A hobby builder wants one mini submarine model for his own shelf and hands: a pneumatic submarine with an arm and gripper on the bow that picks up a small barrel. He builds in the 8 mm Technic system and will go on changing the model. It must therefore fit that system and come apart by hand, without screws or glue.

He holds the hull in one hand and works the arm with the other. One control should make the gripper close and then lift. Reversed, it should let go and then return. Everything needed to work the model travels aboard. The propeller turns from a control on top, the rudder swings, and the cockpit window opens. The helm stays in view from the side while the arm is down. On a table, the model is shown with the gripper lowered. Use is indoors and dry.

The maker is a one-person model workshop. No mould can be made for a single model, and fits are finished by hand.

| Item | Target or limit |
|---|---|
| Quantity | 1 a year |
| Length, arm at full reach | 400 mm at most |
| Width over everything | 140 mm at most |
| Height, keel to highest fixed part | 80 mm at most |
| Mass | 300 g at most |
| Payload | barrel, 16 mm across, 22.4 mm long, 3 g |
| Arm swing | 140° at least |
| Working air pressure | 2 bar, made by hand |
| Effort to grip and lift | 6 strokes at most, 35 N of thumb at most |
| Finger force to turn the propeller | 2 N |
| System sizes | pitch 8 mm; beams 7.4 x 7.8 mm; cross axles 4.75 mm over 1.8 mm ribs; studs 4.8 x 1.7 mm |

The designer's answer:

**What the barrel asks of the arm**

The barrel weighs 3 g, so the arm mostly lifts itself. I budget 22 g for arm and gripper, to be weighed later. Full reach is about 134 mm from the arm's axle to the pads. With all 25 g at the tip, the moment is 0.025 x 9.81 x 134 = 33 N mm. Seal friction will matter as much as weight.

The stock large cylinder has a 12 mm bore and a 28 mm stroke. At 2 bar it pushes 0.2 x 113 = 22.6 N, or about 19 N after some 3.5 N of seal drag. Standing upright, it would measure 81.5 mm over its eyes when extended, more than the 80 mm allowed for the whole model. It lies lengthwise in the forward hull instead.

The simplest drive is a crank on the arm's own axle. For 140° from 28 mm of stroke, the crank is 28 / (2 sin 70°) = 14.9 mm long. Its pin then swings 14 mm ahead of the axle, but the cockpit's back wall stands only 4 mm ahead. I move the crank 16 mm aft and gear it: 20 teeth on the crank, 12 on the arm, module 1. A 20 mm crank turning 95° swings the arm 158°. At the forward end it clears a hollow in the wall by about 0.5 mm.

The cylinder's lever about the crank axle is 18.5 mm with the arm down and 9.2 mm with it up. The arm gets 19 x 18.5 x 0.6 = 210 N mm at the start and 105 at the end, three times the load at the worst place. Returning from the top, the rod side gives 15 N and 84 N mm.

With the lever at its full 20 mm, the teeth carry 19 x 20 / 10 = 38 N. On the pinion's 7.4 mm face that is about 21 MPa. Gears and pinion are sintered in PA12, which is tough and runs dry. Gear and crank are one piece, so no cross hole carries the torque between them.

The arm's axle runs in two inner frames and two cross blocks, in 4.85 mm holes. An arm beam is keyed to each end. A straight beam would cross the window in side view. Mine drops 33 mm in two bends and then runs forward, so most of the window stays open.

**Grip first, then lift**

Two fingers sit on axles 16 mm apart, geared 1:1. A small cylinder, bore 5.8 mm and stroke 15 mm, floats between a crank on each axle. Anchored to the wrist and pushing one crank, it would use only half its stroke and squeeze half as hard.

At 2 bar it gives about 4.7 N. On the barrel its lever is 7.3 mm and the pad's is 25 mm, so each pad presses with 4.7 x 7.3 / 25 = 1.4 N. The barrel weighs 0.03 N. The pads open to about 42 mm at rest and close to about 13.5 mm, which brackets the 16 mm barrel.

Two valves would make the user do the sequencing. I use one three-position lever valve and branch each outlet to both cylinders with a tee. The lighter load moves first. The fingers need 0.6 N / 26.4 mm², about 0.23 bar. The arm needs about 0.6 bar. In reverse I estimate 0.35 and 0.7 bar. Seals stick after standing, so this order has to be tried cold.

**Air by thumb**

The stock hand pump has an 11.4 mm bore and a 19 mm stroke. At 2 bar it takes 20 N for the air and up to 8 N for its spring, 28 N before seal friction. A 14 mm bore would take 31 + 8 = 39 N, over the limit. The pump's air space shortens from 27.9 to 8.9 mm, a ratio of 3.1, so about 2.1 bar is its ceiling on a slow stroke. At the arm's 0.7 bar each stroke delivers roughly 1.3 cm³ of free air, and one full movement takes about 5 cm³: four strokes, as an estimate. Filling the raised cylinder to 2 bar takes 3.17 x 3 = 9.5 cm³, far more than seven strokes, since each delivers less as the pressure rises.

The pump is 80 mm long. Behind the stern it would bring the length to about 434 mm, so it lies in the hold above a belly hatch and slides out on its hose. Nothing fastens it. The hatch hangs on two friction pins worth about 8 N mm together, against an estimated 5 from hatch and pump. That margin is thin.

Hoses are 4 x 2 mm silicone. They bend at 12 mm radius in the hull, at 8 mm in the open and at 6 mm near the gripper. The two arm hoses leave at the bow and loop outboard round the arm's root, so they can follow the swing. They then lace through the beams.

**A hull that comes apart**

A hull half printed in one piece would have to be replaced whole for one broken pin seat. I split the skin at mid-length into 88 mm pieces. One symmetrical panel serves all four forward quarters. The stern needs left and right fairings, two of each. All are pinned to straight side beams.

The skin is 1.3 mm thick. Each extra millimetre would add about 20 g, which matters against 300 g.

Full-thickness straight beams, pins, axles, bushes, most studded elements, canopy, bevel gears, pads, hoses, tees, cylinders, pump and valve are bought. I print 39 pieces, the four spur gears in PA12 and the rest in resin. Resin prints fine pin seats but is brittle. A printed cross hole therefore grips only the rib tips, by 0.03 mm, and its flanks are the axle's own size. Cross holes at beam ends have a relief slot behind them. Pin holes in use are reamed to 4.85 mm.

**Turning the propeller from on top**

A knob above the boom turns a vertical axle, and two 12-tooth bevel gears turn the shaft 1:1. Two newtons at the knob's 3.7 mm radius give 7.4 N mm, with only friction to overcome. A bracket round the gears supports both shafts there. The 26.4 mm propeller runs in a 28 mm duct, 0.8 mm clear all round. The rudder hangs on a bar in a friction pin under the boom.

**Building and service**

Keel and valve go together first. The port frame, arm and crank axles, gears and lift cylinder follow. The hoses between the units are plugged on while the starboard side is open, and then the starboard frame closes it. Next come the port wall, hatch, pump and starboard wall, then stern gear, boom, decks and tower. Cockpit, window, arm and gripper come last, when the two free hose ends are laced through the arm. For service, the pump comes out through the hatch and the rest unpins in reverse.

**Against the brief**

- Quantity, one: met; no piece needs a mould.
- Length: met, 354 of 400 mm at full reach.
- Width: about 115 mm over the hose loops, 80 over the arm. To be tested, since hoses settle as they like.
- Height: met, 72 of 80 mm.
- Mass: 250 g by estimate; to be weighed.
- Payload: met on force, (1.6 - 0.6) x 7.3 / 25 = 0.3 N per pad at the arm's 0.6 bar for a 0.03 N barrel; at 2 bar, 1.4 N per pad and three times the lifting moment needed.
- Swing: met, 158° against 140°.
- 2 bar: to be tested; on a slow stroke the pump's ceiling is only 2.1. Getting there takes far more than the six strokes allowed for gripping and lifting, but those need only about 0.6 bar.
- Strokes: four estimated, to be tested. Thumb force: 28 N before the pump's own seal friction, so to be tested.
- Propeller at 2 N: to be tested.
- System sizes: met by drawing, except printed studs at 4.83 mm, which come out small. The two inner frames and the deck bearer are 7.4 mm wide, like my other printed beams. At 7.7 mm they would have room for wider counterbores, but miss the system by 0.3 mm. Their 6.2 mm counterbores leave 0.6 mm of wall, and only 0.1 mm round a pin's collar, so they are eased by hand where a collar binds. Printed cross holes and studs are tried and eased by hand.
- Apart by hand: to be tested. Every joint snaps or presses, but the lift gear's long cross hole will grip hard.
- Everything aboard: the pump stows in the hold, but only the hatch's friction keeps it there, with a thin margin; to be tested.
- One control, grip before lift: to be tested after standing, and one-handed, with the hull in the other hand.
- Helm in view, opening window (115°), swinging rudder (108° and 91°): met; the arm hides only the window's lower rear corner.
- Display: balance to be worked out; a loose post of 22.4 mm holds the lowered gripper about 2 mm off the table. The model balances there only with the arm down, and if its centre of mass lies 59 to 75 mm aft of the arm's axle; else the post must move.

Three other weak spots stay open. Short of upright, only trapped air holds the arm up: its leakage must be measured. The pump lies loose: the hatch needs a latch. Resin cross holes can crack if forced: the arm's must be checked at 38 x 6 = 228 N mm.

design.py (build123d, millimetres) builds the pieces and their assembly, and ends with product, the parts list, where each made piece names the folder of its shop programs. Its other words: bodies: what moves as one, the first standing still; joins: how the copies of a body hold; joints: a tree, each at 0 in the pose drawn; after: joints that move first; holds_by: the pair that keeps a setting, or hand, or load; loose: taken away before the rest moves; flexible: thin and springy; stops: copies that meet at the end of a range; loops: pins that close a linkage; couples: gears, screws, belts and cables; springs: their two ends; cables: drawn only; order: each copy with the way it comes from, and how far; show: about six seconds of the product at work; stands: false if it is held, hung or bolted down; beside: lies by the product; window: a spring in windows of both bodies; yearly: how many are made in a year; spec: the ratings, loads, sizes and flows of such a product; turn: leaves its place by turning; drives: what moves each axis; tools: tool points with their payload. Part 1 of 3:

FILE: design.py
"""Pneumatic one builder's model of pinned beams and panels, with an air-driven arm and gripper.

The bow points to -x and port is -y. Places on the hull count from the arm's axle, which lies on the hull's axis.
"""
import math
from functools import cache

from build123d import *


# ---------------------------------------------------------------- the building system (Technic beam, axle and stud standard)
P = 8  # hole and stud pitch
PLAY = 0.2  # between neighbouring elements
GRIP = 0.06  # interference on cross axles, bars and studs, whose thin walls and open clips give
TIP_GRIP = 0.03  # a printed cross hole grips only the tips of the axle's ribs, and its flanks have the axle's size
MOULDED_FIT, PRINTED_FIT = (GRIP, GRIP), (TIP_GRIP, 0)  # of a cross hole: how tight over the tips, and over the flanks
RELIEF_X, RELIEF_W, RELIEF_L = 2.6, 1, 4.8  # slot behind the cross hole at a beam's end, which lets its jaws spring
BEAM_W, BEAM_T, THIN_T = 7.4, 7.8, 3.9
HOLE_D, RUNNING_HOLE_D = 4.85, 5.1  # a pin grips in the first, and turns in the second
RECESS_D, RECESS_DEPTH = 6.2, 0.8  # counterbore for a pin's collar and lips
RING_D, WEB_W, WEB_SINK = 7.1, 5.4, 0.5  # sunk web between the holes
PIN_D, PIN_LIP_D, PIN_COLLAR_D = 4.93, 5.7, 6.0
PIN_SLIT_W, PIN_SLIT_DEPTH, PIN_CATCH, SMOOTH_PIN_D, PIN_WALL = 1.6, 6.3, 0.35, 4.63, 0.9
FRICTION_PIN_D, FRICTION_SLIT_DEPTH, RIDGE_RISE, RIDGE_Z, RIDGE_W = 4.83, 6.9, 0.11, 6.6, 0.8
LONG_PIN_D, LONG_PIN_SLOT = 4.9, 5.6  # its long end, and the slot through its middle
PIN_BORE_R = PIN_D / 2 - PIN_WALL  # grips a bar
AXLE_D, AXLE_RIB = 4.75, 1.8
BAR_D, BAR_LENGTH = 3.2, 4 * P
STUD_D, STUD_H, TUBE_D = 4.8, 1.7, 6.55
PRINTED_STUD_D = 4.83  # printed studs come out a little small
PLATE_H, BRICK_H, ROOF = 3.2, 9.6, 1.2
BUSH_D, BUSH_GROOVE_D = 7.0, 6.6
MODULE, PRESSURE_ANGLE, BACKLASH = 1, 20, 0.2
NIPPLE_D, NIPPLE_BARB_D, NIPPLE_BORE, NIPPLE_LENGTH, HOSE_D = 3.2, 3.5, 1.4, 5.5, 4  # push-on, for 4 x 2 pneumatic hose
HOSE_BEND, OPEN_HOSE_BEND, GRIP_HOSE_BEND = 3 * HOSE_D, 2 * HOSE_D, 1.5 * HOSE_D  # the thick-walled hose bends more tightly in the open, over the deck and through the arm

# ---------------------------------------------------------------- hull
SIDE_Y, EDGE_Y, EDGE_Z = 3 * P, 2 * P, 3 * P  # side beams; the panels' upper row of holes
KEEL_Z = -EDGE_Z
AXIS_Z = 2 * BRICK_H + PLATE_H + EDGE_Z + BEAM_W / 2  # the keel lies on the post
PANEL_L, SKIN, END_BOSS = 11 * P, 1.3, 7.3
PANEL_X, SEAM_X, STERN_X = 6 * P, 11.5 * P, 22 * P
PANEL_HOLES = [k * P for k in range(-3, 4)]
PANEL_CROSS_X = 4 * P
PANEL_FOOT, PANEL_SHELF = P / 2 + PLAY / 2, 11.1  # the row of holes along the lower edge
FOOT_RECESS_L = 6.6  # its counterbores are slots, so that the pins' collars find room along the printed row
POCKET_W, POCKET_Z, POCKET_R = 7, 18.8, 2.5  # scoop round each cross hole
FAIRING_CROSS_X, FAIRING_FLARE = 1.5 * P, 1.6
FAIRING_HOLES = [(k + 0.5) * P for k in range(2, 9)]
FAIRING_EDGE = [(16, 27.8), (81, 16.3), (86, 8.5), (83.5, 4)]  # side view, from the seam
FAIRING_OPEN = (17, 20.2)  # aft and inboard of this it has no top flange
WALL_PINS_FORE, WALL_PINS_MID, WALL_PINS_AFT = (3 * P, 7 * P), (8 * P, 9 * P), (14 * P, 16 * P)
FRAME_Y, STRUT_X, POST_X, UPRIGHT_X = 2 * P, 4 * P, 9 * P, 10 * P  # inner frame
TOWER_X, TOWER_Y, TOWER_Z = 11 * P, 2 * P, 4 * P
BOOM_X, BOOM_Z = 14 * P, 3 * P
DECK_Z, AFT_DECK_Z = 20.8, 1.5 * P
DECK_STUDS_X, BEARERS_X = (5 * P, 8 * P), (16 * P, 18 * P)
BEARER_TOP, BEARER_HOLES = DECK_Z - P / 2, [-k * P for k in range(1, 5)]
SLOPE_MID, SLOPE_TIP = 7.2, 1.4
HATCH_X, HATCH_PINS, HATCH_TILT = 13 * P, (2 * P, 8 * P), 6  # shut, it follows the taper of the stern
KNOB_X, DUCT_X, RUDDER_X = 20 * P, 24 * P, 26 * P
BRACKET_X, BRACKET_Z, BRACKET_HOLES = STERN_X - 0.75 * P, -2.7, (18.5 * P, 19.5 * P)  # round the bevel gears; a pin in its aft hole stops the hatch
DUCT_D, DUCT_NECK_D, DUCT_BORE, DUCT_LENGTH = 31.6, 30.2, 28, 10.6
PROPELLER_D, BLADE_W, BLADE_T, BLADE_ANGLE, BLADES = 26.4, 9, 1.4, 28, 3
CLIP_D, CLIP_LENGTH, CLIP_THROAT = 6, 6.6, 2.7
PERISCOPE_H, SPOUT_D, SPOUT_LENGTH = 9, 4.6, 8

# ---------------------------------------------------------------- bow
LAMP_SPLAY, HEADLAMP_SPLAY = 31, 34
LAMP_STUD_D = HOLE_D + GRIP  # grips in a pin hole
HEADLAMP_RIM, HEADLAMP_FLAT_D = 0.8, 5
WALL_X = -P / 2 - PLAY / 2  # back of the cockpit wall
PLATES_X, PLATES_FACE_X = WALL_X - PLATE_H, WALL_X - 2 * PLATE_H  # the layer of plates on it
WALL_H, WALL_PIN_Z, WING_STUDS_Z = 20.4, 6.4, (-6, 2)
PINION_WINDOW, CRANK_RECESS = 12.6, (4.5, 14.5, 1.6)  # height; from, to and depth
HELM_AT, HELM_TILT, HELM_POST_W = (-15.5, 3.2), 45, 4.8
DOME_R, DOME_WALL, DOME_SKIRT, DOME_Z = 23.8, 1.5, 3.0, -0.6
HINGE_X, HINGE_Z, HINGE_R = PLATES_FACE_X - DOME_SKIRT - PLAY / 2, 21.3, 2.7
KNUCKLE_Y, LUG_Y, PIVOT_D = 13.25, 14, 2.4
LUG_LEG, LUG_THROAT, LUG_LEAD = 1, 2, 0.4
HINGE_PLATE_Z = 2.5 * P
TEETH_Y, TOOTH_W, TOOTH_R = (-7, 0, 7), 1.2, 2.1  # on the hinge plate, between the dome's four knuckles
WINDOW_RING = (2.2, 1)  # friction washer between knuckle and lug
CONSOLE_Z, CONSOLE_STUD_X = -1.5 * P, 5.7

# ---------------------------------------------------------------- arm and gripper
ARM_Y, ARM_TILT, ARM_SWING = 4.5 * P, 10.5, 158
ARM_BEND = 3 * P * math.sin(math.radians(45))
ARM_PATH = [(0, 0), (0, -2 * P), (-ARM_BEND, -2 * P - ARM_BEND), (-ARM_BEND - 6 * P, -2 * P - ARM_BEND)]
WRIST_Y, BRIDGE_Z, FINGER_X = 0.75 * P, -2 * P, -3 * P  # from the crossbar
CRANK_Z, FINGER_Z, GEAR_Z = BRIDGE_Z + 0.75 * P, BRIDGE_Z - 0.75 * P, BRIDGE_Z - 1.5 * P
FINGER_OPEN, FINGER_RANGE, FINGER_GRIP = 60, (-3.5, 35.5), 33
FINGER_TEETH, PINION_TEETH, LIFT_TEETH, BEVEL_TEETH = 16, 12, 20, 12
GEAR_FACE = 4.6
LIFT_FACE = 7.4
BEVEL_BACK, BEVEL_FRONT = 7.9, 4.9  # from the point where the shafts cross
PAD_WAIST, PAD_EDGE_R, PAD_GRIP = 5.6, 1.3, 0.3
LIFT_CRANK_X, LIFT_CRANK_R, LIFT_CRANK_ANGLE, LIFT_CRANK_WAIST = 2 * P, 20, 56.5, 5
LIFT_Y, LIFT_BASE_Z, POST_TOP = P, P, 2 * P
SCALLOP_X, SCALLOP_D, SCALLOP_Z = (3.5 * P, 8.5 * P), 15.6, 7.8  # in the starboard frame, under the lift cylinder

# ---------------------------------------------------------------- air: bought units, drawn without their seals. Lengths count from a cylinder's base pin
SLIDE_PLAY, PORT_BORE, CAP_WALL = 0.1, 1, 1
LIFT_OD, LIFT_BORE, LIFT_FLOOR, LIFT_STROKE, LIFT_PISTON_L, LIFT_EYE_D = 13.9, 12, 6.3, 28, 3, 8.2
LIFT_ROD_D, LIFT_ROD_L, LIFT_SHANK = 5, 31.4, 5
LIFT_CAP_D, LIFT_CAP_L, LIFT_CAP_R, LIFT_GLAND_L = 14.6, 7, 4, 3
GRIP_OD, GRIP_BORE, GRIP_FLOOR, GRIP_STROKE, GRIP_PISTON_L = 7.8, 5.8, 3.9, 15, 3.1
GRIP_ROD_D, GRIP_ROD_L, GRIP_SHANK, GRIP_GLAND_L, GRIP_HEAD_D = 3.2, 18.9, 4.3, 2.8, 8.4
GRIP_BARB, BARB_LENGTH, GRIP_CAP_SKIRT, GRIP_STRAP_W = (4.2, 0.4, 3), 1.6, 5.3, 7  # a barb: how far behind the mouth, how high, how wide
LIFT_LEDGE, GRIP_LEDGE = LIFT_FLOOR + LIFT_STROKE + LIFT_PISTON_L, GRIP_FLOOR + GRIP_STROKE + GRIP_PISTON_L  # where the piston stops
LIFT_MOUTH, GRIP_MOUTH = LIFT_LEDGE + LIFT_GLAND_L, GRIP_LEDGE + GRIP_GLAND_L
LIFT_PORTS, GRIP_PORTS = (LIFT_FLOOR + 0.8, LIFT_LEDGE - 0.8), (GRIP_FLOOR - 0.1, GRIP_LEDGE - 0.6)
PUMP_X, PUMP_TILT, PUMP_YAW = 84.2, 4.4, 3  # stowed with its foot on the keel and its head on the hatch
PUMP_W, PUMP_FOOT_H, PUMP_OD, PUMP_TOP, PUMP_HOLE_Z, PUMP_PORT_Z = 15.8, 14.4, 13.9, 50, 5.8, 12.2
PUMP_BORE, PUMP_SUMP_Z, PUMP_ROD_D, PUMP_PISTON_L, PUMP_STOP_Z = 11.4, 11.2, 4.4, 4, 43.1
PUMP_CAP_Z, PUMP_CAP_TOP, PUMP_PIP_D, PUMP_PIP_Z = 43.5, 52, 3, 47
BUTTON_D, BUTTON_H, BUTTON_Z, BUTTON_WINDOW_Z = 14, 9, 71, 75
SPRING_D, SPRING_WIRE, SPRING_COILS, SPRING_FREE, SPRING_RATE = 7.2, 0.6, 13, 36, 0.3
SPRING_Z, SPRING_TOP, SPRING_WELL_D = 47.6, BUTTON_Z + 6, 7.8  # its seats in the cap and the button
VALVE_AT = (11 * P, -P, -15.5)  # its lever's pivot
VALVE_W, VALVE_THROW, VALVE_OUTLET, VALVE_PORT_Z, VALVE_WALL, LEVER_HUB_D = 17.6, 12, 2.35, -0.9, 1.2, 13.6
AIRWAY_IN, AIRWAY_OUT, VENT_D, VENT_ANGLE = 4.4, 2.6, 1.4, 36  # widths of the way through the hub; the notches that vent the idle outlet
LEVER_W, LEVER_LENGTH, LEVER_TAB_R = 4.4, 12.1, 7.2  # the thumb tab lies between the valve's rings, flush with the keel
TEE_HUB, TEE_GAPS = 4.4, (1, 3)  # between each tee and the nipple that it is plugged to
HOSE_PUSH, STRETCHED_D = 5, 4.6  # how far a hose goes onto a nipple, and its size there
BARREL_AT, BARREL_TURN, POST_AT = (-144.5, 13), 6, (67, 0)

FORE, AFT, PORT, STARBOARD, UP, DOWN = (-1, 0, 0), (1, 0, 0), (0, -1, 0), (0, 1, 0), (0, 0, 1), (0, 0, -1)
SIDES = (-1, 1)  # port, starboard
ON_FLOOR = (Align.CENTER, Align.CENTER, Align.MIN)


def sin(degrees):
    return math.sin(math.radians(degrees))


def cos(degrees):
    return math.cos(math.radians(degrees))


# ================================================================ features that the elements share
def prism(sketch, start, end):
    """A sketch drawn along Z from start to end."""
    with BuildPart() as p:
        extrude(Plane.XY.offset(start) * sketch, amount=abs(end - start), dir=(0, 0, end - start))
    return p.part


def slab(sketch, half):
    return prism(sketch, -half, half)


def turned(*profile, axis=Axis.Z):
    """A body of revolution from (radius, length) points."""
    with BuildPart() as p:
        with BuildSketch(Plane.XZ if axis == Axis.Z else Plane.YX):
            with BuildLine():
                Polyline(*profile, close=True)
            make_face()
        revolve(axis=axis)
    return p.part


def cross(tips=0, flanks=0):
    """Section of the cross axle, or of a hole that is so much tighter."""
    with BuildSketch() as s:
        Rectangle(P, AXLE_RIB - flanks)
        Rectangle(AXLE_RIB - flanks, P)
        Circle((AXLE_D - tips) / 2, mode=Mode.INTERSECT)
    return s.sketch


@cache
def axle_hole(length=P, fit=PRINTED_FIT):
    return slab(cross(*fit), length / 2)


@cache
def axle_socket(depth, fit=PRINTED_FIT):
    """A cross hole from its mouth at z = 0 down."""
    return prism(cross(*fit), 0, -depth)


@cache
def relief_slot():
    with BuildSketch() as s:
        RectangleRounded(RELIEF_W, RELIEF_L, 0.3)
    return slab(s.sketch, P / 2)


@cache
def pin_hole(thick=BEAM_T, d=HOLE_D):
    floor, top = thick / 2 - RECESS_DEPTH, thick / 2 + 0.1
    half = [(d / 2, floor), (RECESS_D / 2, floor), (RECESS_D / 2, top), (0, top)]
    return turned(*[(r, -z) for r, z in half[::-1]], *half)


@cache
def pin_socket():
    """A pin hole with one counterbore: its mouth is at z = 0."""
    return turned((0, 0), (RECESS_D / 2, 0), (RECESS_D / 2, RECESS_DEPTH), (HOLE_D / 2, RECESS_DEPTH), (HOLE_D / 2, P), (0, P))


@cache
def nose():
    """What is cut off the end of a bar to round it about Y."""
    with BuildPart() as p:
        Box(P, BEAM_W + 1, P + 2, align=(Align.MIN, Align.CENTER, Align.CENTER))
        Cylinder(BEAM_T / 2, 2 * P, rotation=(90, 0, 0), mode=Mode.SUBTRACT)
    return p.part


@cache
def stud(d=STUD_D):
    return turned((0, 0), (d / 2, 0), (d / 2, STUD_H - 0.2), (d / 2 - 0.2, STUD_H), (0, STUD_H))


def nipple(root, start=0):
    """A barbed hose nipple along Z that stands out from a wall at z = root."""
    r, tip = NIPPLE_D / 2, root + NIPPLE_LENGTH
    return turned((0, start), (r, start), (r, tip - 2.2), (NIPPLE_BARB_D / 2, tip - 2.2), (r, tip - 0.3), (r - 0.2, tip), (0, tip))


def heading(a, b):
    return math.degrees(math.atan2(b[1] - a[1], b[0] - a[0]))


def along(a, b):
    """The holes from a to b, one pitch apart."""
    steps = round(math.dist(a, b) / P)
    return [tuple(u + (v - u) * k / steps for u, v in zip(a, b)) for k in range(steps + 1)]


def bars(legs, width, stubs=()):
    """Plan of a beam: legs have round ends; stubs end square, past their last hole."""
    with BuildSketch() as s:
        for a, b in legs:
            with Locations(Location(((a[0] + b[0]) / 2, (a[1] + b[1]) / 2), heading(a, b))):
                SlotCenterToCenter(math.dist(a, b), width)
        for a, b in stubs:
            with Locations(Location(a, heading(a, b))):
                Rectangle(math.dist(a, b) + P / 2 + 0.2, width, align=(Align.MIN, Align.CENTER))
    return s.sketch


def beam(legs, pins=(), axles=(), thick=BEAM_T, stubs=(), side_pins=(), side_axles=(), slots=(), hole_d=HOLE_D, inner=False):
    """Holes run along Z. Side holes, given as (x, y, heading of their stub), run across it. An inner frame has no sunk webs."""
    with BuildPart() as p:
        add(slab(bars(legs, BEAM_W, stubs), thick / 2))
        for a, b in stubs:
            with Locations(Location(b, heading(a, b))):
                add(nose(), mode=Mode.SUBTRACT)
        if legs and not inner:
            with BuildSketch(mode=Mode.PRIVATE) as web:
                add(bars(legs, WEB_W))
                with Locations(*pins, *axles):
                    Circle(RING_D / 2, mode=Mode.SUBTRACT)
                if slots:
                    add(bars(slots, RING_D), mode=Mode.SUBTRACT)
            add([prism(field, s * thick / 2, s * (thick / 2 - WEB_SINK)) for field in web.sketch.faces() for s in SIDES], mode=Mode.SUBTRACT)
        if slots:
            add(slab(bars(slots, HOLE_D), P / 2), mode=Mode.SUBTRACT)
        reliefs = [Location(spot, heading(a, b)) * Location((RELIEF_X, 0)) for spot in axles for a, b in [leg for both in legs for leg in (both, both[::-1]) if leg[0] == spot][:1]]
        if reliefs:
            with Locations(*reliefs):
                add(relief_slot(), mode=Mode.SUBTRACT)
        for spots, hole in ((pins, pin_hole(thick, hole_d)), (axles, axle_hole())):
            if spots:
                with Locations(*spots):
                    add(hole, mode=Mode.SUBTRACT)
        for spots, hole in ((side_pins, pin_hole()), (side_axles, axle_hole())):
            for x, y, angle in spots:
                with Locations(Location((x, y), angle) * Rotation(90, 0, 0)):
                    add(hole, mode=Mode.SUBTRACT)
    return p.part


def straight_beam(holes):
    leg = (0, 0), ((holes - 1) * P, 0)
    return beam([leg], along(*leg))


def thin_beam(holes, hole_d=HOLE_D):
    leg = (0, 0), ((holes - 1) * P, 0)
    return beam([leg], along(*leg)[1:-1], leg, THIN_T, hole_d=hole_d)


# ================================================================ beams and connectors
def make_beam_2():
    return straight_beam(2)


def make_beam_3():
    return straight_beam(3)


def make_beam_5():
    return straight_beam(5)


def make_beam_7():
    return straight_beam(7)


def make_beam_9():
    return straight_beam(9)


def make_beam_11():
    return straight_beam(11)


def make_beam_13():
    return straight_beam(13)


def make_beam_15():
    return straight_beam(15)


def make_thin_beam_3():
    """As the duct's spacer it lets the propeller shaft pass freely."""
    return thin_beam(3, RUNNING_HOLE_D)


def make_finger():
    return thin_beam(4)


def make_tower_beam():
    long, short = ((0, 0), (0, 4 * P)), ((0, 0), (2 * P, 0))
    return beam([long, short], along(*long) + along(*short)[1:])


def make_arm_beam():
    root, elbow, knee, tip = ARM_PATH
    middle = along(elbow, knee)[1:3]
    return beam([(root, elbow), (elbow, knee), (knee, tip)], along(root, elbow)[1:] + along(knee, tip)[:-1], [root, tip], slots=[middle])


def make_wrist_plate():
    top, corner, front = (0, 0), (0, BRIDGE_Z), (FINGER_X + P, BRIDGE_Z)
    return beam([(top, corner), (corner, front)], [along(top, corner)[1], along(corner, front)[1]], [top, corner, front], THIN_T)


def make_bridge():
    leg = (0, -P), (0, P)
    return beam([leg], along(*leg), stubs=[((0, 0), (P, 0))], side_axles=[(P, 0, 0)])


def make_gear_bracket():
    """The origin is where the bevel gears' shafts cross. Its leg is keyed on the duct's two axles and backs the propeller's gear; its tab bears the knob's axle below the gears."""
    holes, leg_x = [(x - KNOB_X, -P) for x in BRACKET_HOLES], BRACKET_X - KNOB_X
    with BuildSketch() as plan:
        add(bars([(holes[0], (P, -P)), ((0, -P), (0, 0))], BEAM_W))
    with BuildPart() as p:
        add(prism(plan.sketch, BRACKET_Z - BEAM_T / 2, BRACKET_Z + BEAM_T / 2))
        add(turned((0, BEAM_T / 2), (BEVEL_TEETH * MODULE / 2 + 1, BEAM_T / 2), (BEVEL_TEETH * MODULE / 2 + 1, leg_x), (0, leg_x), axis=Axis.X), mode=Mode.SUBTRACT)
        with BuildSketch(Plane.YZ.offset(leg_x)):
            SlotCenterToCenter(2 * P, BEAM_W)
        extrude(amount=THIN_T / 2, both=True)
        with Locations(*[(*spot, BRACKET_Z) for spot in holes]):
            add(pin_hole(), mode=Mode.SUBTRACT)
        with Locations((0, 0, BRACKET_Z)):
            add(pin_hole(d=RUNNING_HOLE_D), mode=Mode.SUBTRACT)
        with Locations((leg_x, 0, 0)):
            Cylinder(RUNNING_HOLE_D / 2, THIN_T, rotation=(0, 90, 0), mode=Mode.SUBTRACT)
        with Locations(*[(leg_x, s * P, 0) for s in SIDES]):
            add(axle_hole(THIN_T + PLAY), rotation=(0, 90, 0), mode=Mode.SUBTRACT)
    return p.part


def side_frame(holes):
    """A rail with a post for the lift cylinder's pivot, and a head for the cockpit's two pins. Z is to port."""
    rail, post = ((0, 0), (UPRIGHT_X, 0)), ((POST_X, 0), (POST_X, POST_TOP))
    return beam([rail, post], holes + along(*post)[1:], stubs=[((0, 0), (0, s * WALL_PIN_Z)) for s in SIDES], side_pins=[(0, s * WALL_PIN_Z, 90) for s in SIDES], inner=True)


def make_side_frame():
    return side_frame(along((0, 0), (UPRIGHT_X, 0)))


def make_cylinder_frame():
    """The starboard frame. Its rail is hollowed where the lift cylinder swings down."""
    start, end = SCALLOP_X
    with BuildPart() as p:
        add(side_frame([(x, y) for x, y in along((0, 0), (UPRIGHT_X, 0)) if not start < x < end]))
        with BuildSketch(Plane.YZ.offset(start)):
            with Locations((SCALLOP_Z, FRAME_Y - LIFT_Y)):
                Circle(SCALLOP_D / 2)
        extrude(amount=end - start, mode=Mode.SUBTRACT)
    return p.part


def make_deck_bearer():
    leg = (0, 0), (0, POST_TOP)
    return beam([leg], along(*leg), stubs=[((-1, BEARER_TOP), (BEARER_HOLES[-1], BEARER_TOP))], side_pins=[(x, BEARER_TOP, 0) for x in BEARER_HOLES], inner=True)


def make_stern_block():
    return beam([], [(0, 0)], [(s * P, 0) for s in SIDES], stubs=[((0, 0), (s * 2 * P, 0)) for s in SIDES], side_pins=[(s * 2 * P, 0, 0) for s in SIDES])


def make_cross_block():
    with BuildSketch() as plan:
        Circle(BEAM_W / 2)
        add(bars([], BEAM_W, [((0, 0), (P, 0))]))
    with BuildPart() as p:
        add(slab(plan.sketch, BEAM_T / 2))
        add(pin_hole(), mode=Mode.SUBTRACT)
        with Locations((P, 0)):
            add(nose(), mode=Mode.SUBTRACT)
            add(axle_hole(), rotation=(90, 0, 0), mode=Mode.SUBTRACT)
        with Locations(*[(0.625 * P, 0, s * BEAM_T / 2) for s in SIDES]):
            Box(2, WEB_W, 3, mode=Mode.SUBTRACT)
    return p.part


# ================================================================ pins, axles and bushes
def pin_end(modules, d=PIN_D, bore_r=PIN_BORE_R):
    """Profile of a pin from its collar out to the lip. It has a ramp on both sides: some 20 N push it in, and 30 N draw it out."""
    end, floor = modules * P - 0.15, modules * P - RECESS_DEPTH - 0.1
    return [(PIN_COLLAR_D / 2, RECESS_DEPTH), (d / 2, RECESS_DEPTH), (d / 2, floor), (PIN_LIP_D / 2, floor + 0.3), (d / 2 - 0.1, end), (bore_r, end)]


def slit_pin(profile, ends, depth=PIN_SLIT_DEPTH):
    """Each end that has a lip is slit into two prongs. Pressed together by the catch, their lips just fill the hole."""
    with BuildPart() as p:
        add(turned(*profile))
        with Locations(*[(0, 0, z) for z in ends]):
            Box(PIN_SLIT_W, P, 2 * depth, mode=Mode.SUBTRACT)
        with BuildSketch(*[Plane.XY.offset(z) for z in ends]):
            Rectangle(P, P)
            SlotCenterToCenter(2 * PIN_CATCH, HOLE_D, mode=Mode.SUBTRACT)
        extrude(amount=1, both=True, mode=Mode.SUBTRACT)
    return p.part


def flipped(profile):
    return [(r, -z) for r, z in profile[::-1]]


def make_pin():
    return slit_pin(flipped(pin_end(1)) + pin_end(1), (-P, P))


def make_friction_pin():
    """Only a ridge near its tip bears on the hole. It keeps each prong bent at about 1 % strain, brakes with some 4 N mm, and leaves the lip 0.2 of its catch."""
    end = pin_end(1, FRICTION_PIN_D)
    with BuildPart() as p:
        add(slit_pin(flipped(end) + end, (-P, P), FRICTION_SLIT_DEPTH))
        with BuildSketch(*[Plane.XY.offset(s * RIDGE_Z) for s in SIDES]):
            SlotCenterToCenter(2 * RIDGE_RISE, HOLE_D)
            Circle(PIN_BORE_R + 0.3, mode=Mode.SUBTRACT)
            Rectangle(PIN_SLIT_W, P, mode=Mode.SUBTRACT)
        extrude(amount=RIDGE_W / 2, both=True)
    return p.part


def make_smooth_pin():
    end = pin_end(1, SMOOTH_PIN_D, SMOOTH_PIN_D / 2 - PIN_WALL)
    return slit_pin(flipped(end) + end, (-P, P))


def make_long_pin():
    """Its middle is slotted, so that it gives in the middle beam as its prongs do in the outer ones."""
    with BuildPart() as p:
        add(slit_pin([*flipped(pin_end(2, LONG_PIN_D)), *pin_end(1)], (-2 * P, P)))
        with BuildSketch(Plane.XZ):
            with Locations((0, -P / 2)):
                SlotOverall(LONG_PIN_SLOT, PIN_SLIT_W, rotation=90)
        extrude(amount=P / 2, both=True, mode=Mode.SUBTRACT)
    return p.part


def make_short_pin():
    return slit_pin(flipped(pin_end(1)[:2] + [(PIN_D / 2, THIN_T - 0.3), (PIN_D / 2 - 0.2, THIN_T), (PIN_BORE_R, THIN_T)]) + pin_end(1), (P,))


def make_stud_pin():
    return slit_pin([(PIN_BORE_R, -STUD_H), (STUD_D / 2 - 0.2, -STUD_H), (STUD_D / 2, 0.2 - STUD_H), (STUD_D / 2, 0), (PIN_COLLAR_D / 2, 0)] + pin_end(1), (P,))


def make_axle_pin():
    with BuildPart() as p:
        add(slit_pin([(0, 0), (PIN_COLLAR_D / 2, 0)] + pin_end(1) + [(PIN_BORE_R, 1.5), (0, 1.5)], (P,)))
        add(cross_rod(-P + PLAY / 2, 0.5))
    return p.part


def cross_rod(start, end):
    r, lead = AXLE_D / 2 + 0.1, 0.6
    with BuildPart() as p:
        extrude(Plane.XY.offset(start) * cross(), amount=end - start)
        add(turned((0, start), (r - lead, start), (r, start + lead), (r, end - lead), (r - lead, end), (0, end)), mode=Mode.INTERSECT)
    return p.part


def axle(modules):
    return cross_rod(PLAY / 2, modules * P - PLAY / 2)


def make_axle_2():
    return axle(2)


def make_axle_3():
    return axle(3)


def make_axle_4():
    return axle(4)


def make_axle_5():
    return axle(5)


def make_axle_10():
    return axle(10)


def make_bar():
    return turned((0, 0), (BAR_D / 2 - 0.3, 0), (BAR_D / 2, 0.3), (BAR_D / 2, BAR_LENGTH - 0.3), (BAR_D / 2 - 0.3, BAR_LENGTH), (0, BAR_LENGTH))


def make_half_bush():
    half = [(BUSH_GROOVE_D / 2, 0.5), (BUSH_D / 2, 0.9), (BUSH_D / 2, THIN_T / 2), (0, THIN_T / 2)]
    with BuildPart() as p:
        add(turned(*flipped(half), *half))
        add(axle_hole(fit=MOULDED_FIT), mode=Mode.SUBTRACT)
    return p.part


def make_knob():
    """An axle joiner: a cross socket at each end, and four shallow flats."""
    half = P - PLAY / 2
    with BuildPart() as p:
        Cylinder(BEAM_W / 2, 2 * half)
        chamfer(p.edges().filter_by(GeomType.CIRCLE), 0.3)
        with Locations(Location((0, 0, half)), Location((0, 0, -half), (180, 0, 0))):
            add(axle_socket(half - 0.5), mode=Mode.SUBTRACT)
        with PolarLocations(BEAM_W / 2 + 0.75, 4, start_angle=45):
            Box(2, P, 2 * P, mode=Mode.SUBTRACT)
    return p.part


# ================================================================ gears
def half_tooth(teeth, r):
    """Half the angle, in radians, that an involute tooth takes at radius r."""
    pitch_r = MODULE * teeth / 2
    involute = lambda radius: math.tan(a := math.acos(min(pitch_r * cos(PRESSURE_ANGLE) / radius, 1))) - a
    return (math.pi * MODULE - BACKLASH) / (4 * pitch_r) + involute(pitch_r) - involute(r)


def toothed(teeth, flank, phase=0):
    """A ring of teeth from one flank's (radius, half angle) points, root first."""
    point = lambda r, a: (r * math.cos(a), r * math.sin(a))
    step = 2 * math.pi / teeth
    with BuildSketch() as s:
        with BuildLine():
            for k in range(teeth):
                a = math.radians(phase) + k * step
                rise, fall = ([point(r, a + side * w) for r, w in flank] for side in SIDES)
                for side in (rise, fall):
                    Line(side[0], side[1])
                    ThreePointArc(*side[1:])
                Line(rise[-1], fall[-1])
                Line(fall[0], point(flank[0][0], a + step - flank[0][1]))
        make_face()
    return s.sketch


def spur_teeth(teeth, phase=0):
    r = MODULE * teeth / 2
    base, tip = r * cos(PRESSURE_ANGLE), r + 0.95 * MODULE
    return toothed(teeth, [(radius, half_tooth(teeth, radius)) for radius in (r - 1.25 * MODULE, base, r + 0.1, tip)], phase)


def rim_bore(teeth):
    return MODULE * (teeth / 2 - 2.4)


def make_finger_gear():
    """The teeth stand a quarter pitch off the cross, so that two alike mesh with the fingers symmetric."""
    with BuildPart() as p:
        extrude(spur_teeth(FINGER_TEETH, 90 / FINGER_TEETH), amount=GEAR_FACE / 2, both=True)
        with Locations(*[(0, 0, s * GEAR_FACE / 2) for s in SIDES]):
            Cylinder(rim_bore(FINGER_TEETH), 2, mode=Mode.SUBTRACT)
        Cylinder(BUSH_GROOVE_D / 2, BEAM_T)
        add(axle_hole(), mode=Mode.SUBTRACT)
        with PolarLocations(4.3, 4, start_angle=45):
            Cylinder(1.4, P, mode=Mode.SUBTRACT)
    return p.part


def make_arm_pinion():
    with BuildPart() as p:
        extrude(spur_teeth(PINION_TEETH), amount=LIFT_FACE / 2, both=True)
        Cylinder(BUSH_GROOVE_D / 2, BEAM_T)
        add(axle_hole(), mode=Mode.SUBTRACT)
    return p.part


def make_lift_gear():
    """Gear and crank in one, so that no cross hole carries the torque. The crank's waist clears the arm's axle when the arm is up."""
    gap = 180 + ARM_TILT * PINION_TEETH / LIFT_TEETH - LIFT_CRANK_ANGLE
    ends, back, face = ((0, 0), (LIFT_CRANK_R, 0)), BEAM_T / 2, P + LIFT_FACE / 2
    with BuildSketch() as crank:
        add(bars([ends], LIFT_CRANK_WAIST))
        with Locations(*ends):
            Circle(BEAM_W / 2)
    with BuildPart() as p:
        add(prism(crank.sketch, back, -back))
        extrude(Plane.XY.offset(back) * spur_teeth(LIFT_TEETH, gap + 180 / LIFT_TEETH), amount=face - back)
        with Locations((0, 0, back + 2)):
            Cylinder(rim_bore(LIFT_TEETH), P, align=ON_FLOOR, mode=Mode.SUBTRACT)
        with Locations((0, 0, back)):
            Cylinder(BEAM_W / 2, P, align=ON_FLOOR)
        with Locations((0, 0, back)):
            add(axle_hole(2 * P + PLAY), mode=Mode.SUBTRACT)
        with Locations((LIFT_CRANK_R, 0)):
            add(axle_hole(), mode=Mode.SUBTRACT)
    return p.part


def make_bevel_gear():
    """Mitre gear. The origin is the apex of its cones, and its back faces +Z."""
    r, virtual = MODULE * BEVEL_TEETH / 2, BEVEL_TEETH / cos(45)
    back_cone = r / cos(45)
    flank = [((r + h * cos(45)) / (r - h * sin(45)), half_tooth(virtual, back_cone + h) / cos(45)) for h in (-1.15, -0.5, 0.1, 0.85)]
    with BuildPart() as p:
        loft([Plane.XY.offset(z) * toothed(BEVEL_TEETH, [(k * z, w) for k, w in flank]) for z in (3.5, P)], ruled=True)
        add(turned((0, BEVEL_FRONT), (3.8, BEVEL_FRONT), (4.7, 4), (r + 0.6, 4), (r + 0.6, BEVEL_BACK), (0, BEVEL_BACK)), mode=Mode.INTERSECT)
        with Locations((0, 0, (BEVEL_FRONT + BEVEL_BACK) / 2)):
            add(axle_hole(fit=MOULDED_FIT), mode=Mode.SUBTRACT)
    return p.part


# ================================================================ hull panels: x along the hull, y outboard, z away from the side beam
def panel_section(inset=0, room=False):
    """A quarter ellipse from the lower row of holes to the upper one. room: open toward the hull's middle."""
    side, top = SIDE_Y + BEAM_W / 2 - inset, EDGE_Z + BEAM_W / 2 - inset
    inner, low, lean = (0, 0, 0.3) if room else (EDGE_Y - BEAM_W / 2, PANEL_FOOT, -0.15)
    with BuildSketch() as s:
        with BuildLine():
            EllipticalCenterArc((EDGE_Y, P), side - EDGE_Y, top - P, start_angle=0, arc_size=90)
            Polyline((EDGE_Y, top), (inner, top + lean), (inner, low), (side, low), (side, P))
        make_face()
    return s.sketch


def panel_prism(start, end, flare, inset=0, room=False):
    """The section drawn along x. It moves outboard by flare in a panel's length."""
    way = Vector(1, flare / PANEL_L, 0) * (end - start)
    with BuildPart() as p:
        extrude(Plane.YZ.offset(start) * Pos(flare * start / PANEL_L, 0) * panel_section(inset, room), amount=way.length, dir=way.normalized())
    return p.part


def panel_rib(x0, x1, z0, z1, y):
    """A block that stands in from the skin as far as y."""
    with BuildPart() as p:
        with BuildSketch(Plane(((x0 + x1) / 2, y, (z0 + z1) / 2), x_dir=AFT, z_dir=STARBOARD)):
            Rectangle(abs(x1 - x0), z1 - z0)
        extrude(amount=4 * P - y)
    return p.part


def hull_panel(start, end, flare, holes, ends, cross_holes, dimple):
    """ends: (x, way inward) of each end that has its two lengthwise holes."""
    r, inboard = BEAM_W / 2, EDGE_Y - BEAM_T / 2
    with BuildPart() as room:
        add(panel_prism(start - 1, end + 1, flare, SKIN, room=True))
        add(panel_rib(holes[0] - P / 2, holes[-1] + P / 2, -1, PANEL_SHELF, SIDE_Y - r), mode=Mode.SUBTRACT)
        for x, way in ends:
            add(panel_rib(x - way * 2, x + way * (END_BOSS - 0.4), EDGE_Z - r + 0.15, EDGE_Z + r + 1, EDGE_Y - r), mode=Mode.SUBTRACT)
            add(panel_rib(x - way * 2, x + way * (END_BOSS - 0.4), -1, P + r, SIDE_Y - r), mode=Mode.SUBTRACT)
            add(panel_rib(x - way * 2, x + way * SKIN, -1, EDGE_Z, SIDE_Y - r + 0.2), mode=Mode.SUBTRACT)
        for x in cross_holes:
            end_x, way = min(ends, key=lambda end: abs(end[0] - x))
            add(panel_rib(end_x + way * (END_BOSS - 1), x + way * (POCKET_W / 2 + 1), POCKET_Z - 1.1, 4 * P, EDGE_Y + BEAM_T / 2 - 1.1), mode=Mode.SUBTRACT)
            with Locations(Plane((x, inboard, EDGE_Z), z_dir=STARBOARD)):
                Cylinder(r - 0.1, P, align=ON_FLOOR, mode=Mode.SUBTRACT)
            add(panel_rib(x - 2, x + 2, EDGE_Z, 4 * P, EDGE_Y - 2), mode=Mode.SUBTRACT)
    with BuildPart() as p:
        add(panel_prism(start, end, flare))
        add(room.part, mode=Mode.SUBTRACT)
        for x, way in ends:
            # the bosses at the ends are round, like the ends of a beam
            with BuildSketch(Plane.YZ.offset(x)):
                with Locations((EDGE_Y - P / 2 - 1, EDGE_Z)):
                    Rectangle(P + 2, P + 2)
                with Locations((SIDE_Y + P / 2, P / 2)):
                    Rectangle(P, P)
                with Locations((EDGE_Y, EDGE_Z), (SIDE_Y, P)):
                    Circle(r - 0.04, mode=Mode.SUBTRACT)
            extrude(amount=END_BOSS, dir=(way, 0, 0), mode=Mode.SUBTRACT)
            gap = (holes[0] - P / 2 - 0.3 if way > 0 else holes[-1] + P / 2 + 0.3) - x - way * (END_BOSS - 0.1)
            with Locations((x + way * (END_BOSS - 0.1) + gap / 2, SIDE_Y + P / 2, PANEL_FOOT)):
                Box(abs(gap), P, 3.2, mode=Mode.SUBTRACT)
            with Locations(*[Plane((x, y, z), z_dir=(way, 0, 0)) for y, z in ((EDGE_Y, EDGE_Z), (SIDE_Y, P))]):
                add(pin_socket(), mode=Mode.SUBTRACT)
        with BuildSketch(Plane.XY.offset(PANEL_FOOT)):
            with Locations(*[(x, SIDE_Y) for x in holes]):
                SlotOverall(FOOT_RECESS_L, RECESS_D)
        extrude(amount=RECESS_DEPTH, mode=Mode.SUBTRACT)
        with Locations(*[(x, SIDE_Y, PANEL_FOOT) for x in holes]):
            Cylinder(HOLE_D / 2, P, align=ON_FLOOR, mode=Mode.SUBTRACT)
        for x in cross_holes:
            with BuildSketch(Plane((x, EDGE_Y + BEAM_T / 2, EDGE_Z), x_dir=AFT, z_dir=STARBOARD)) as scoop:
                Circle(POCKET_W / 2)
                Rectangle(POCKET_W, EDGE_Z - POCKET_Z, align=(Align.CENTER, Align.MIN))
                fillet(scoop.vertices().group_by(Axis.Y)[-1], POCKET_R)
            extrude(amount=P, mode=Mode.SUBTRACT)
            with Locations(Plane((x, EDGE_Y, EDGE_Z), z_dir=STARBOARD)):
                add(pin_hole(), mode=Mode.SUBTRACT)
            with Locations((x, EDGE_Y + BEAM_T / 2, POCKET_Z + 0.8)):
                Box(3, 3, 1, mode=Mode.SUBTRACT)
        x, angle = dimple
        a, b = SIDE_Y + r - EDGE_Y, EDGE_Z + r - P
        spot = Vector(x, EDGE_Y + a * cos(angle) + flare * x / PANEL_L, P + b * sin(angle))
        with Locations(spot + Vector(0, b * cos(angle), a * sin(angle)).normalized() * 5.65):
            Sphere(6, mode=Mode.SUBTRACT)
    return p.part


def make_panel():
    half = (PANEL_L - PLAY) / 2
    return hull_panel(-half, half, 0, PANEL_HOLES, [(-half, 1), (half, -1)], [s * PANEL_CROSS_X for s in SIDES], (0, 25))


@cache
def make_right_fairing():
    with BuildPart() as p:
        add(hull_panel(PLAY / 2, PANEL_L, FAIRING_FLARE, FAIRING_HOLES, [(PLAY / 2, 1)], [FAIRING_CROSS_X], (14, 4)))
        with BuildSketch(Plane.XZ):
            with BuildLine():
                Polyline(*FAIRING_EDGE, (PANEL_L + 1, FAIRING_EDGE[-1][1]), (PANEL_L + 1, FAIRING_EDGE[0][1]), close=True)
            make_face()
        extrude(amount=-4 * P, mode=Mode.SUBTRACT)
        with Locations((FAIRING_OPEN[0], 0, 2 * P)):
            Box(PANEL_L, FAIRING_OPEN[1], 2 * P, align=(Align.MIN,) * 3, mode=Mode.SUBTRACT)
    return p.part


def make_left_fairing():
    with BuildPart() as p:
        add(make_right_fairing())
        mirror(about=Plane.XZ, mode=Mode.REPLACE)
    return p.part


# ================================================================ plates, tiles and bricks
def underside(nx, ny, depth):
    """The room under a plate of nx by ny studs. Its walls and its pins or tubes grip the studs."""
    with BuildPart() as p:
        with BuildSketch():
            Rectangle((nx - 1) * P + STUD_D - GRIP, (ny - 1) * P + STUD_D - GRIP)
        extrude(amount=depth)
        if nx * ny > 1:
            wide = min(nx, ny) > 1
            r = (TUBE_D if wide else P - STUD_D + GRIP) / 2
            with GridLocations(P, P, max(nx - 1, 1), max(ny - 1, 1)):
                Cylinder(r, depth, align=ON_FLOOR, mode=Mode.SUBTRACT)
                if wide:
                    Cylinder(r - 0.95, depth, align=ON_FLOOR)
    return p.part


def plate(nx, ny, height=PLATE_H, studs=True):
    with BuildPart() as p:
        with BuildSketch():
            Rectangle(nx * P - PLAY, ny * P - PLAY)
        extrude(amount=height)
        add(underside(nx, ny, height - ROOF), mode=Mode.SUBTRACT)
        if studs:
            with Locations((0, 0, height)), GridLocations(P, P, nx, ny):
                add(stud())
    return p.part


def make_plate_1x2():
    return plate(2, 1)


def make_plate_1x3():
    return plate(3, 1)


def make_plate_1x4():
    return plate(4, 1)


def make_plate_2x2():
    return plate(2, 2)


def make_tile_1x2():
    return plate(2, 1, studs=False)


def make_tile_1x3():
    return plate(3, 1, studs=False)


def make_tile_1x6():
    return plate(6, 1, studs=False)


def make_tile_2x2():
    return plate(2, 2, studs=False)


def make_brick_2x3():
    return plate(3, 2, BRICK_H)


def make_deck_strip():
    with BuildPart() as p:
        add(plate(3, 1, studs=False))
        with Locations((0, 0, PLATE_H), (P, 0, PLATE_H)):
            add(stud(PRINTED_STUD_D))
    return p.part


def make_deck_slope():
    def under_curve(drop):
        with BuildPart() as wedge:
            with BuildSketch(Plane.XZ):
                with BuildLine():
                    ThreePointArc((-2 * P, BRICK_H - drop), (0, SLOPE_MID - drop), (2 * P, SLOPE_TIP - drop))
                    Polyline((2 * P, SLOPE_TIP - drop), (2 * P, -1), (-2 * P, -1), (-2 * P, BRICK_H - drop))
                make_face()
            extrude(amount=P, both=True)
        return wedge.part

    with BuildPart() as p:
        with BuildSketch():
            Rectangle(4 * P - PLAY, 2 * P - PLAY)
        extrude(amount=BRICK_H + 1)
        add(under_curve(0), mode=Mode.INTERSECT)
        add(underside(4, 2, BRICK_H) & under_curve(ROOF + 0.1), mode=Mode.SUBTRACT)
    return p.part


def round_plate(height):
    """2 x 2, round. The studs under it sit in four notches of its wall."""
    r, depth = P - PLAY / 2, height - ROOF
    inner, tube = r - 1.3, TUBE_D / 2
    with BuildPart() as p:
        Cylinder(r, height, align=ON_FLOOR)
        add(turned((tube, 0), (inner, 0), (inner, depth), (tube, depth)), mode=Mode.SUBTRACT)
        with PolarLocations(r - 1, 4, start_angle=45):
            Box(2.6, 4.67, 2 * (STUD_H + 0.1), mode=Mode.SUBTRACT)
    return p.part


def round_brick(height):
    with BuildPart() as p:
        with Locations((0, 0, height)), GridLocations(P, P, 2, 2):
            add(stud())
        Cylinder(P - PLAY, 4 * BRICK_H, mode=Mode.INTERSECT)
        add(round_plate(height))
        add(axle_socket(height, MOULDED_FIT), rotation=(180, 0, 0), mode=Mode.SUBTRACT)
    return p.part


def make_round_brick():
    return round_brick(BRICK_H)


def make_helm():
    return round_brick(PLATE_H)


def make_round_tile():
    with BuildPart() as p:
        add(round_plate(PLATE_H))
        Cylinder(TUBE_D / 2 - 0.95, PLATE_H - ROOF, align=ON_FLOOR, mode=Mode.SUBTRACT)
    return p.part


def make_lamp():
    """A clear round plate. The origin is the foot of its stud."""
    with BuildPart() as p:
        add(turned((0, 0), (BEAM_T / 2, 0), (BEAM_T / 2, -ROOF), (3.45, -ROOF), (3.45, -PLATE_H), (STUD_D / 2, -PLATE_H), (STUD_D / 2, -ROOF), (0, -ROOF)))
        add(stud(LAMP_STUD_D))
    return p.part


def make_headlamp():
    """A clear 2 x 2 round plate whose rounded bottom is the lens. The origin lies amid the feet of its studs."""
    r, flat = P - PLAY / 2, HEADLAMP_FLAT_D / 2
    with BuildPart() as p:
        with GridLocations(P, P, 2, 2):
            add(stud(LAMP_STUD_D))
        with BuildSketch(Plane.XZ):
            with BuildLine():
                Polyline((flat, -PLATE_H), (0, -PLATE_H), (0, 0), (r, 0), (r, -HEADLAMP_RIM))
                TangentArc((flat, -PLATE_H), (r, -HEADLAMP_RIM), tangent=(1, 0))
            make_face()
        revolve(axis=Axis.Z)
    return p.part


def make_periscope():
    r = BEAM_T / 2
    with BuildPart() as p:
        add(turned((0, 0), (r, 0), (r, PLATE_H), (2.1, PLATE_H + 0.6), (1.7, PERISCOPE_H + 2.6), (2.3, PERISCOPE_H + 2.8), (2.3, PERISCOPE_H + 3.6), (0, PERISCOPE_H + 3.8)))
        with Locations((0, 0, PERISCOPE_H)):
            add(turned((0, 1), (SPOUT_D / 2, 0.4), (SPOUT_D / 2, -SPOUT_LENGTH), (0, -SPOUT_LENGTH), axis=Axis.X))
            add(turned((0, -2), (1.2, -2), (1.3, -SPOUT_LENGTH), (0, -SPOUT_LENGTH), axis=Axis.X), mode=Mode.SUBTRACT)
        Cylinder((STUD_D - GRIP) / 2, PLATE_H - ROOF, align=ON_FLOOR, mode=Mode.SUBTRACT)
    return p.part


# ================================================================ cockpit and window: z forward
def make_cockpit_wall():
    """The carrier of the cockpit's plates: a spine and two wings. X is to port and Y is up. It has a window for the arm's pinion, and its back is hollowed for the lift's crank."""
    low, high, depth = CRANK_RECESS
    spine = [(x, y * P) for x in (-P / 2, P / 2) for y in (-2.5, -1.5, 1.5, 2.5)]
    middle = [(x, y) for x in (-P, 0) for y in (-P / 2, P / 2)]
    with BuildPart() as p:
        with BuildSketch():
            Rectangle(5 * P - PLAY, WALL_H)
            Rectangle(2 * P - PLAY, 6 * P - PLAY)
            with Locations((P, 0)):
                RectangleRounded(P + 2 * PLAY, PINION_WINDOW, 0.5, mode=Mode.SUBTRACT)
        extrude(amount=PLATE_H)
        with Locations((-P / 2, (low + high) / 2)):
            Box(2 * P + 2 * PLAY, high - low, 2 * depth, mode=Mode.SUBTRACT)
        with GridLocations(2 * FRAME_Y, 2 * WALL_PIN_Z, 2, 2):
            Cylinder((STUD_D - GRIP) / 2, PLATE_H - ROOF, align=ON_FLOOR, mode=Mode.SUBTRACT)
        with Locations(*[(x, y, PLATE_H) for x, y in (*spine, *middle, *[(s * FRAME_Y, z) for s in SIDES for z in WING_STUDS_Z])]):
            add(stud(PRINTED_STUD_D))
    return p.part

def make_hinge_plate():
    """A 1 x 4 plate, Y up. Two forks take the dome's pivots, and a ramp on the inner face of each lets the friction ring in."""
    hinge, up, edge, bore, throat = PLATES_X - HINGE_X, HINGE_Z - HINGE_PLATE_Z, 2 * P - PLAY / 2, (PIVOT_D + PLAY) / 2, LUG_THROAT / 2
    tip = hinge + bore + LUG_LEG
    jaw = [(bore, PLATE_H + bore), (bore, hinge + 0.4), (throat, hinge + 0.9), (throat, hinge + 1.2), (throat + LUG_LEAD, tip)]
    with BuildPart() as p:
        for s in SIDES:
            with BuildSketch(Plane.YZ.offset(s * LUG_Y)) as fork:
                with Locations((up, tip)):
                    Rectangle(2 * (bore + LUG_LEG), tip - PLATE_H + ROOF, align=(Align.CENTER, Align.MAX))
                fillet(fork.vertices().group_by(Axis.Y)[-1], 0.4)
                with Locations((up, PLATE_H + bore)):
                    Circle(bore, mode=Mode.SUBTRACT)
                with Locations((up, 0)):
                    Polygon(*jaw, *[(-y, z) for y, z in jaw[::-1]], align=None, mode=Mode.SUBTRACT)
            extrude(amount=s * (edge - LUG_Y))
            with BuildSketch(Plane.XZ.offset(-up)):
                Polygon(*[(s * LUG_Y, tip - 3 * LUG_LEAD), (s * (LUG_Y + LUG_LEAD), tip), (s * LUG_Y, tip)][::s], align=None)
            extrude(amount=HINGE_R, both=True, mode=Mode.SUBTRACT)
        with BuildSketch(*[Plane.YZ.offset(y) for y in TEETH_Y]):
            with Locations((up, hinge)):
                Circle(TOOTH_R)
                Rectangle(2 * TOOTH_R, hinge - PLATE_H + ROOF, align=(Align.CENTER, Align.MAX))
        extrude(amount=TOOTH_W / 2, both=True)
        add(plate(4, 1, studs=False))
    return p.part


def make_helm_stand():
    """A 1 x 3 plate, Y up. In place of its middle stud a wedge carries the helm on a stub of cross axle."""
    z, y, foot = PLATES_X - HELM_AT[0], HELM_AT[1] - P / 2, -BEAM_T / 2
    on_slope = lambda height: (height, z + (y - height) * sin(HELM_TILT) / cos(HELM_TILT))
    with BuildPart() as p:
        add(plate(3, 1, studs=False))
        with Locations(*[(s * P, 0, PLATE_H) for s in SIDES]):
            add(stud(PRINTED_STUD_D))
        with BuildSketch(Plane.YZ):
            Polygon((foot, PLATE_H), (-foot, PLATE_H), on_slope(-foot), on_slope(foot), align=None)
        extrude(amount=HELM_POST_W / 2, both=True)
        with Locations(Location((0, y, z), (-HELM_TILT, 0, 0))):
            add(cross_rod(-1, PLATE_H))
    return p.part


def make_dome():
    """The hinge lies at +X. Its bar is webbed to the shell, notched for the hinge plate's three teeth, and carries a pivot at each end."""
    hinge, inner = HINGE_Z - DOME_Z, DOME_R - DOME_WALL
    pivot = [(HINGE_R, KNUCKLE_Y - 0.03), (PIVOT_D / 2, KNUCKLE_Y), (PIVOT_D / 2, 2 * P - 0.4), (PIVOT_D / 2 - 0.2, 2 * P - 0.2), (0, 2 * P - 0.2)]

    def bowl(r):
        with BuildPart() as b:
            with BuildSketch(Plane.XZ):
                with BuildLine():
                    RadiusArc((0, r), (r, 0), r)
                    Polyline((r, 0), (r, -DOME_SKIRT), (0, -DOME_SKIRT), (0, r))
                make_face()
            revolve(axis=Axis.Z)
        return b.part

    with BuildPart(mode=Mode.PRIVATE) as room:
        add(bowl(inner))
        with BuildSketch():
            with Locations((hinge, 0)):
                Rectangle(2 * HINGE_R + 0.2, 2 * KNUCKLE_Y + 0.2)
        extrude(amount=1.5 * P, taper=-1, mode=Mode.SUBTRACT)
    with BuildPart() as p:
        add(bowl(DOME_R), rotation=(0, 0, 180))
        add(room.part, mode=Mode.SUBTRACT)
        with Locations((hinge - HINGE_R - 1.7, 0)):
            Box(P, 6 * P, P, align=(Align.MIN, Align.CENTER, Align.MAX), mode=Mode.SUBTRACT)
        with Locations(Plane((hinge, 0, 0), x_dir=AFT, z_dir=STARBOARD)):
            add(turned(*flipped(pivot), *pivot))
        with Locations(*[(hinge + 1, y, -HINGE_R) for y in TEETH_Y]):
            Box(2 * HINGE_R + 2.6, TOOTH_W + 2 * PLAY, HINGE_R + 2 * TOOTH_R, align=ON_FLOOR, mode=Mode.SUBTRACT)
    return p.part


def make_console():
    """A 1 x 2 brick that lies on its side, with two more studs on top. Its mouth is at x = 0."""
    with BuildSketch() as plan:
        Rectangle(BRICK_H, 2 * P - PLAY, align=(Align.MAX, Align.CENTER))
    with BuildPart() as p:
        add(slab(plan.sketch, BEAM_T / 2))
        with Locations(Plane((0, 0, 0), x_dir=STARBOARD, z_dir=FORE)):
            add(underside(2, 1, BRICK_H - ROOF), mode=Mode.SUBTRACT)
        for s in SIDES:
            with Locations(Plane((-BRICK_H, s * P / 2, 0), z_dir=FORE), (-CONSOLE_STUD_X, s * P / 2, BEAM_T / 2)):
                add(stud())
    return p.part


# ================================================================ stern gear and pads
def make_duct():
    front, r = -BEAM_T / 2, DUCT_BORE / 2
    with BuildPart() as p:
        add(turned((r, front), (DUCT_NECK_D / 2, front), (DUCT_NECK_D / 2, 0), (DUCT_D / 2, 0), (DUCT_D / 2, DUCT_LENGTH), (r, DUCT_LENGTH)))
        add(slab(bars([((-r + 3.4, 0), (r - 3.4, 0))], BEAM_W), BEAM_T / 2))
        with BuildSketch():
            Rectangle(DUCT_NECK_D, BEAM_W - 1)
            Circle(r + 0.5, mode=Mode.INTERSECT)
        extrude(amount=2.5, both=True)
        add(pin_hole(), mode=Mode.SUBTRACT)
        with Locations(*[(s * P, 0) for s in SIDES]):
            add(axle_hole(), mode=Mode.SUBTRACT)
    return p.part


def blade_outline(grow=0):
    with BuildSketch() as s:
        Polygon((2.5, -2), (PROPELLER_D / 2 - BLADE_W / 2, -BLADE_W / 2), (PROPELLER_D / 2 - BLADE_W / 2, BLADE_W / 2), (2.5, 2), align=None)
        with Locations((PROPELLER_D / 2 - BLADE_W / 2, 0)):
            Circle(BLADE_W / 2)
        if grow:
            offset(amount=grow)
    return s.sketch


def make_propeller():
    with BuildPart(mode=Mode.PRIVATE) as blade:
        extrude(blade_outline(), amount=P, both=True)
        Box(PROPELLER_D + 2, 2 * BLADE_W, BLADE_T, rotation=(BLADE_ANGLE, 0, 0), mode=Mode.INTERSECT)
    with BuildPart() as p:
        add(turned((0, -BEAM_T / 2), (BEAM_W / 2, -BEAM_T / 2), (BEAM_W / 2, BEAM_T / 2 - 0.4), (BEAM_W / 2 - 0.4, BEAM_T / 2), (0, BEAM_T / 2)))
        with PolarLocations(0, BLADES):
            add(blade.part)
        with Locations((0, 0, -BEAM_T / 2)):
            add(axle_socket(BEAM_T), rotation=(180, 0, 0), mode=Mode.SUBTRACT)
    return p.part


def make_rudder_clip():
    """A 1 x 1 plate with an open clip on its edge. The clip's axis is Y; its jaws spring apart on the bar."""
    throat = CLIP_THROAT / 2
    with BuildSketch() as plan:
        with Locations((P, 0)):
            Rectangle(P - PLAY, P - PLAY)
        with Locations((P / 2, 0)):
            Rectangle(P / 2, STUD_D)
    with BuildPart() as p:
        add(slab(plan.sketch, PLATE_H / 2))
        Cylinder(CLIP_D / 2, CLIP_LENGTH, rotation=(90, 0, 0))
        with BuildSketch(Plane.XZ):
            Circle((BAR_D - GRIP) / 2)
            Polygon((0, throat), (-1.4, throat), (-CLIP_D / 2, throat + 0.5), (-CLIP_D / 2, -throat - 0.5), (-1.4, -throat), (0, -throat), align=None)
        extrude(amount=P / 2, both=True, mode=Mode.SUBTRACT)
        with Locations((P, 0, -PLATE_H / 2)):
            add(underside(1, 1, PLATE_H - ROOF), mode=Mode.SUBTRACT)
        with Locations((P, 0, PLATE_H / 2)):
            add(stud())
    return p.part


def make_pad():
    with BuildPart() as p:
        with BuildSketch() as plan:
            with Locations((0, 0), (P, 0)):
                Circle(BEAM_T / 2)
            Rectangle(P, PAD_WAIST, align=(Align.MIN, Align.CENTER))
            fillet(plan.vertices().filter_by(lambda v: 0 < v.X < P), 1.2)
        extrude(amount=BEAM_T / 2, both=True)
        fillet(p.edges().filter_by(Plane.XY), PAD_EDGE_R)
        with Locations((0, 0), (P, 0)):
            add(slab(cross(PAD_GRIP, PAD_GRIP), P / 2), mode=Mode.SUBTRACT)
    return p.part


# ================================================================ air cylinders: barrels, rods and eyes lie along X
def port_plane(x, side):
    """Z runs out along a port that leaves the cylinder at x."""
    return Plane((x, 0, 0), x_dir=UP, z_dir=(0, side, 0))


# Each nipple: its plane, and where its root lies on Z
LIFT_NIPPLES = [(port_plane(LIFT_PORTS[0], 1), LIFT_OD / 2), (port_plane(LIFT_PORTS[1], -1), LIFT_CAP_D / 2)]
GRIP_NIPPLES = [(port_plane(x, 1), d / 2) for x, d in zip(GRIP_PORTS, (GRIP_OD, GRIP_HEAD_D))]


def round_bar(d, start, end):
    return turned((0, start), (d / 2, start), (d / 2, end), (0, end), axis=Axis.X)


def ported(body, nipples, *hollows):
    with BuildPart() as p:
        add(body)
        for plane, root in nipples:
            with Locations(plane):
                add(nipple(root))
        add(list(hollows), mode=Mode.SUBTRACT)
        for plane, root in nipples:
            with Locations(plane.offset(ROOF)):
                Cylinder(PORT_BORE / 2, root + P, align=ON_FLOOR, mode=Mode.SUBTRACT)
    return p.part


def base_eye(d, floor):
    with BuildSketch() as eye:
        Circle(d / 2)
        Rectangle(floor - 0.5, BEAM_W - 2, align=(Align.MIN, Align.CENTER))
    return slab(eye.sketch, BEAM_T / 2)


def make_lift_barrel():
    with BuildPart() as p:
        add([round_bar(LIFT_OD, LIFT_FLOOR - CAP_WALL, LIFT_MOUTH - LIFT_CAP_L), base_eye(LIFT_EYE_D, LIFT_FLOOR)])
    return ported(p.part, LIFT_NIPPLES[:1], round_bar(LIFT_BORE, LIFT_FLOOR, LIFT_LEDGE), pin_hole(d=RUNNING_HOLE_D))


def make_lift_cap():
    with BuildPart() as p:
        add(round_bar(LIFT_CAP_D, LIFT_MOUTH - LIFT_CAP_L, LIFT_MOUTH))
        fillet(p.edges().filter_by(GeomType.CIRCLE).sort_by(Axis.X)[-1], LIFT_CAP_R)
    return ported(p.part, LIFT_NIPPLES[1:], round_bar(LIFT_BORE, LIFT_FLOOR, LIFT_LEDGE), round_bar(LIFT_ROD_D + SLIDE_PLAY, LIFT_LEDGE, LIFT_MOUTH))


def make_grip_barrel():
    """Two barbs on its head lie in the windows of the cap."""
    behind, height, width = GRIP_BARB
    r, catch = GRIP_HEAD_D / 2, GRIP_MOUTH - behind
    with BuildPart() as p:
        add(turned((0, catch), (r + height, catch), (r + height, catch + 0.4), (r, catch + BARB_LENGTH), (0, catch + BARB_LENGTH), axis=Axis.X))
        Box(2 * GRIP_MOUTH, width, 2 * GRIP_HEAD_D, mode=Mode.INTERSECT)
        add(turned((0, 0.8), (GRIP_OD / 2 - 0.05, 1), (GRIP_OD / 2 - 0.05, catch - 1), (r, catch - 0.4), (r, GRIP_MOUTH), (0, GRIP_MOUTH), axis=Axis.X))
        add(base_eye(GRIP_OD, GRIP_FLOOR))
    return ported(p.part, GRIP_NIPPLES, round_bar(GRIP_BORE, GRIP_FLOOR, GRIP_LEDGE), round_bar(GRIP_ROD_D + SLIDE_PLAY, GRIP_LEDGE, GRIP_MOUTH), pin_hole(d=RUNNING_HOLE_D))
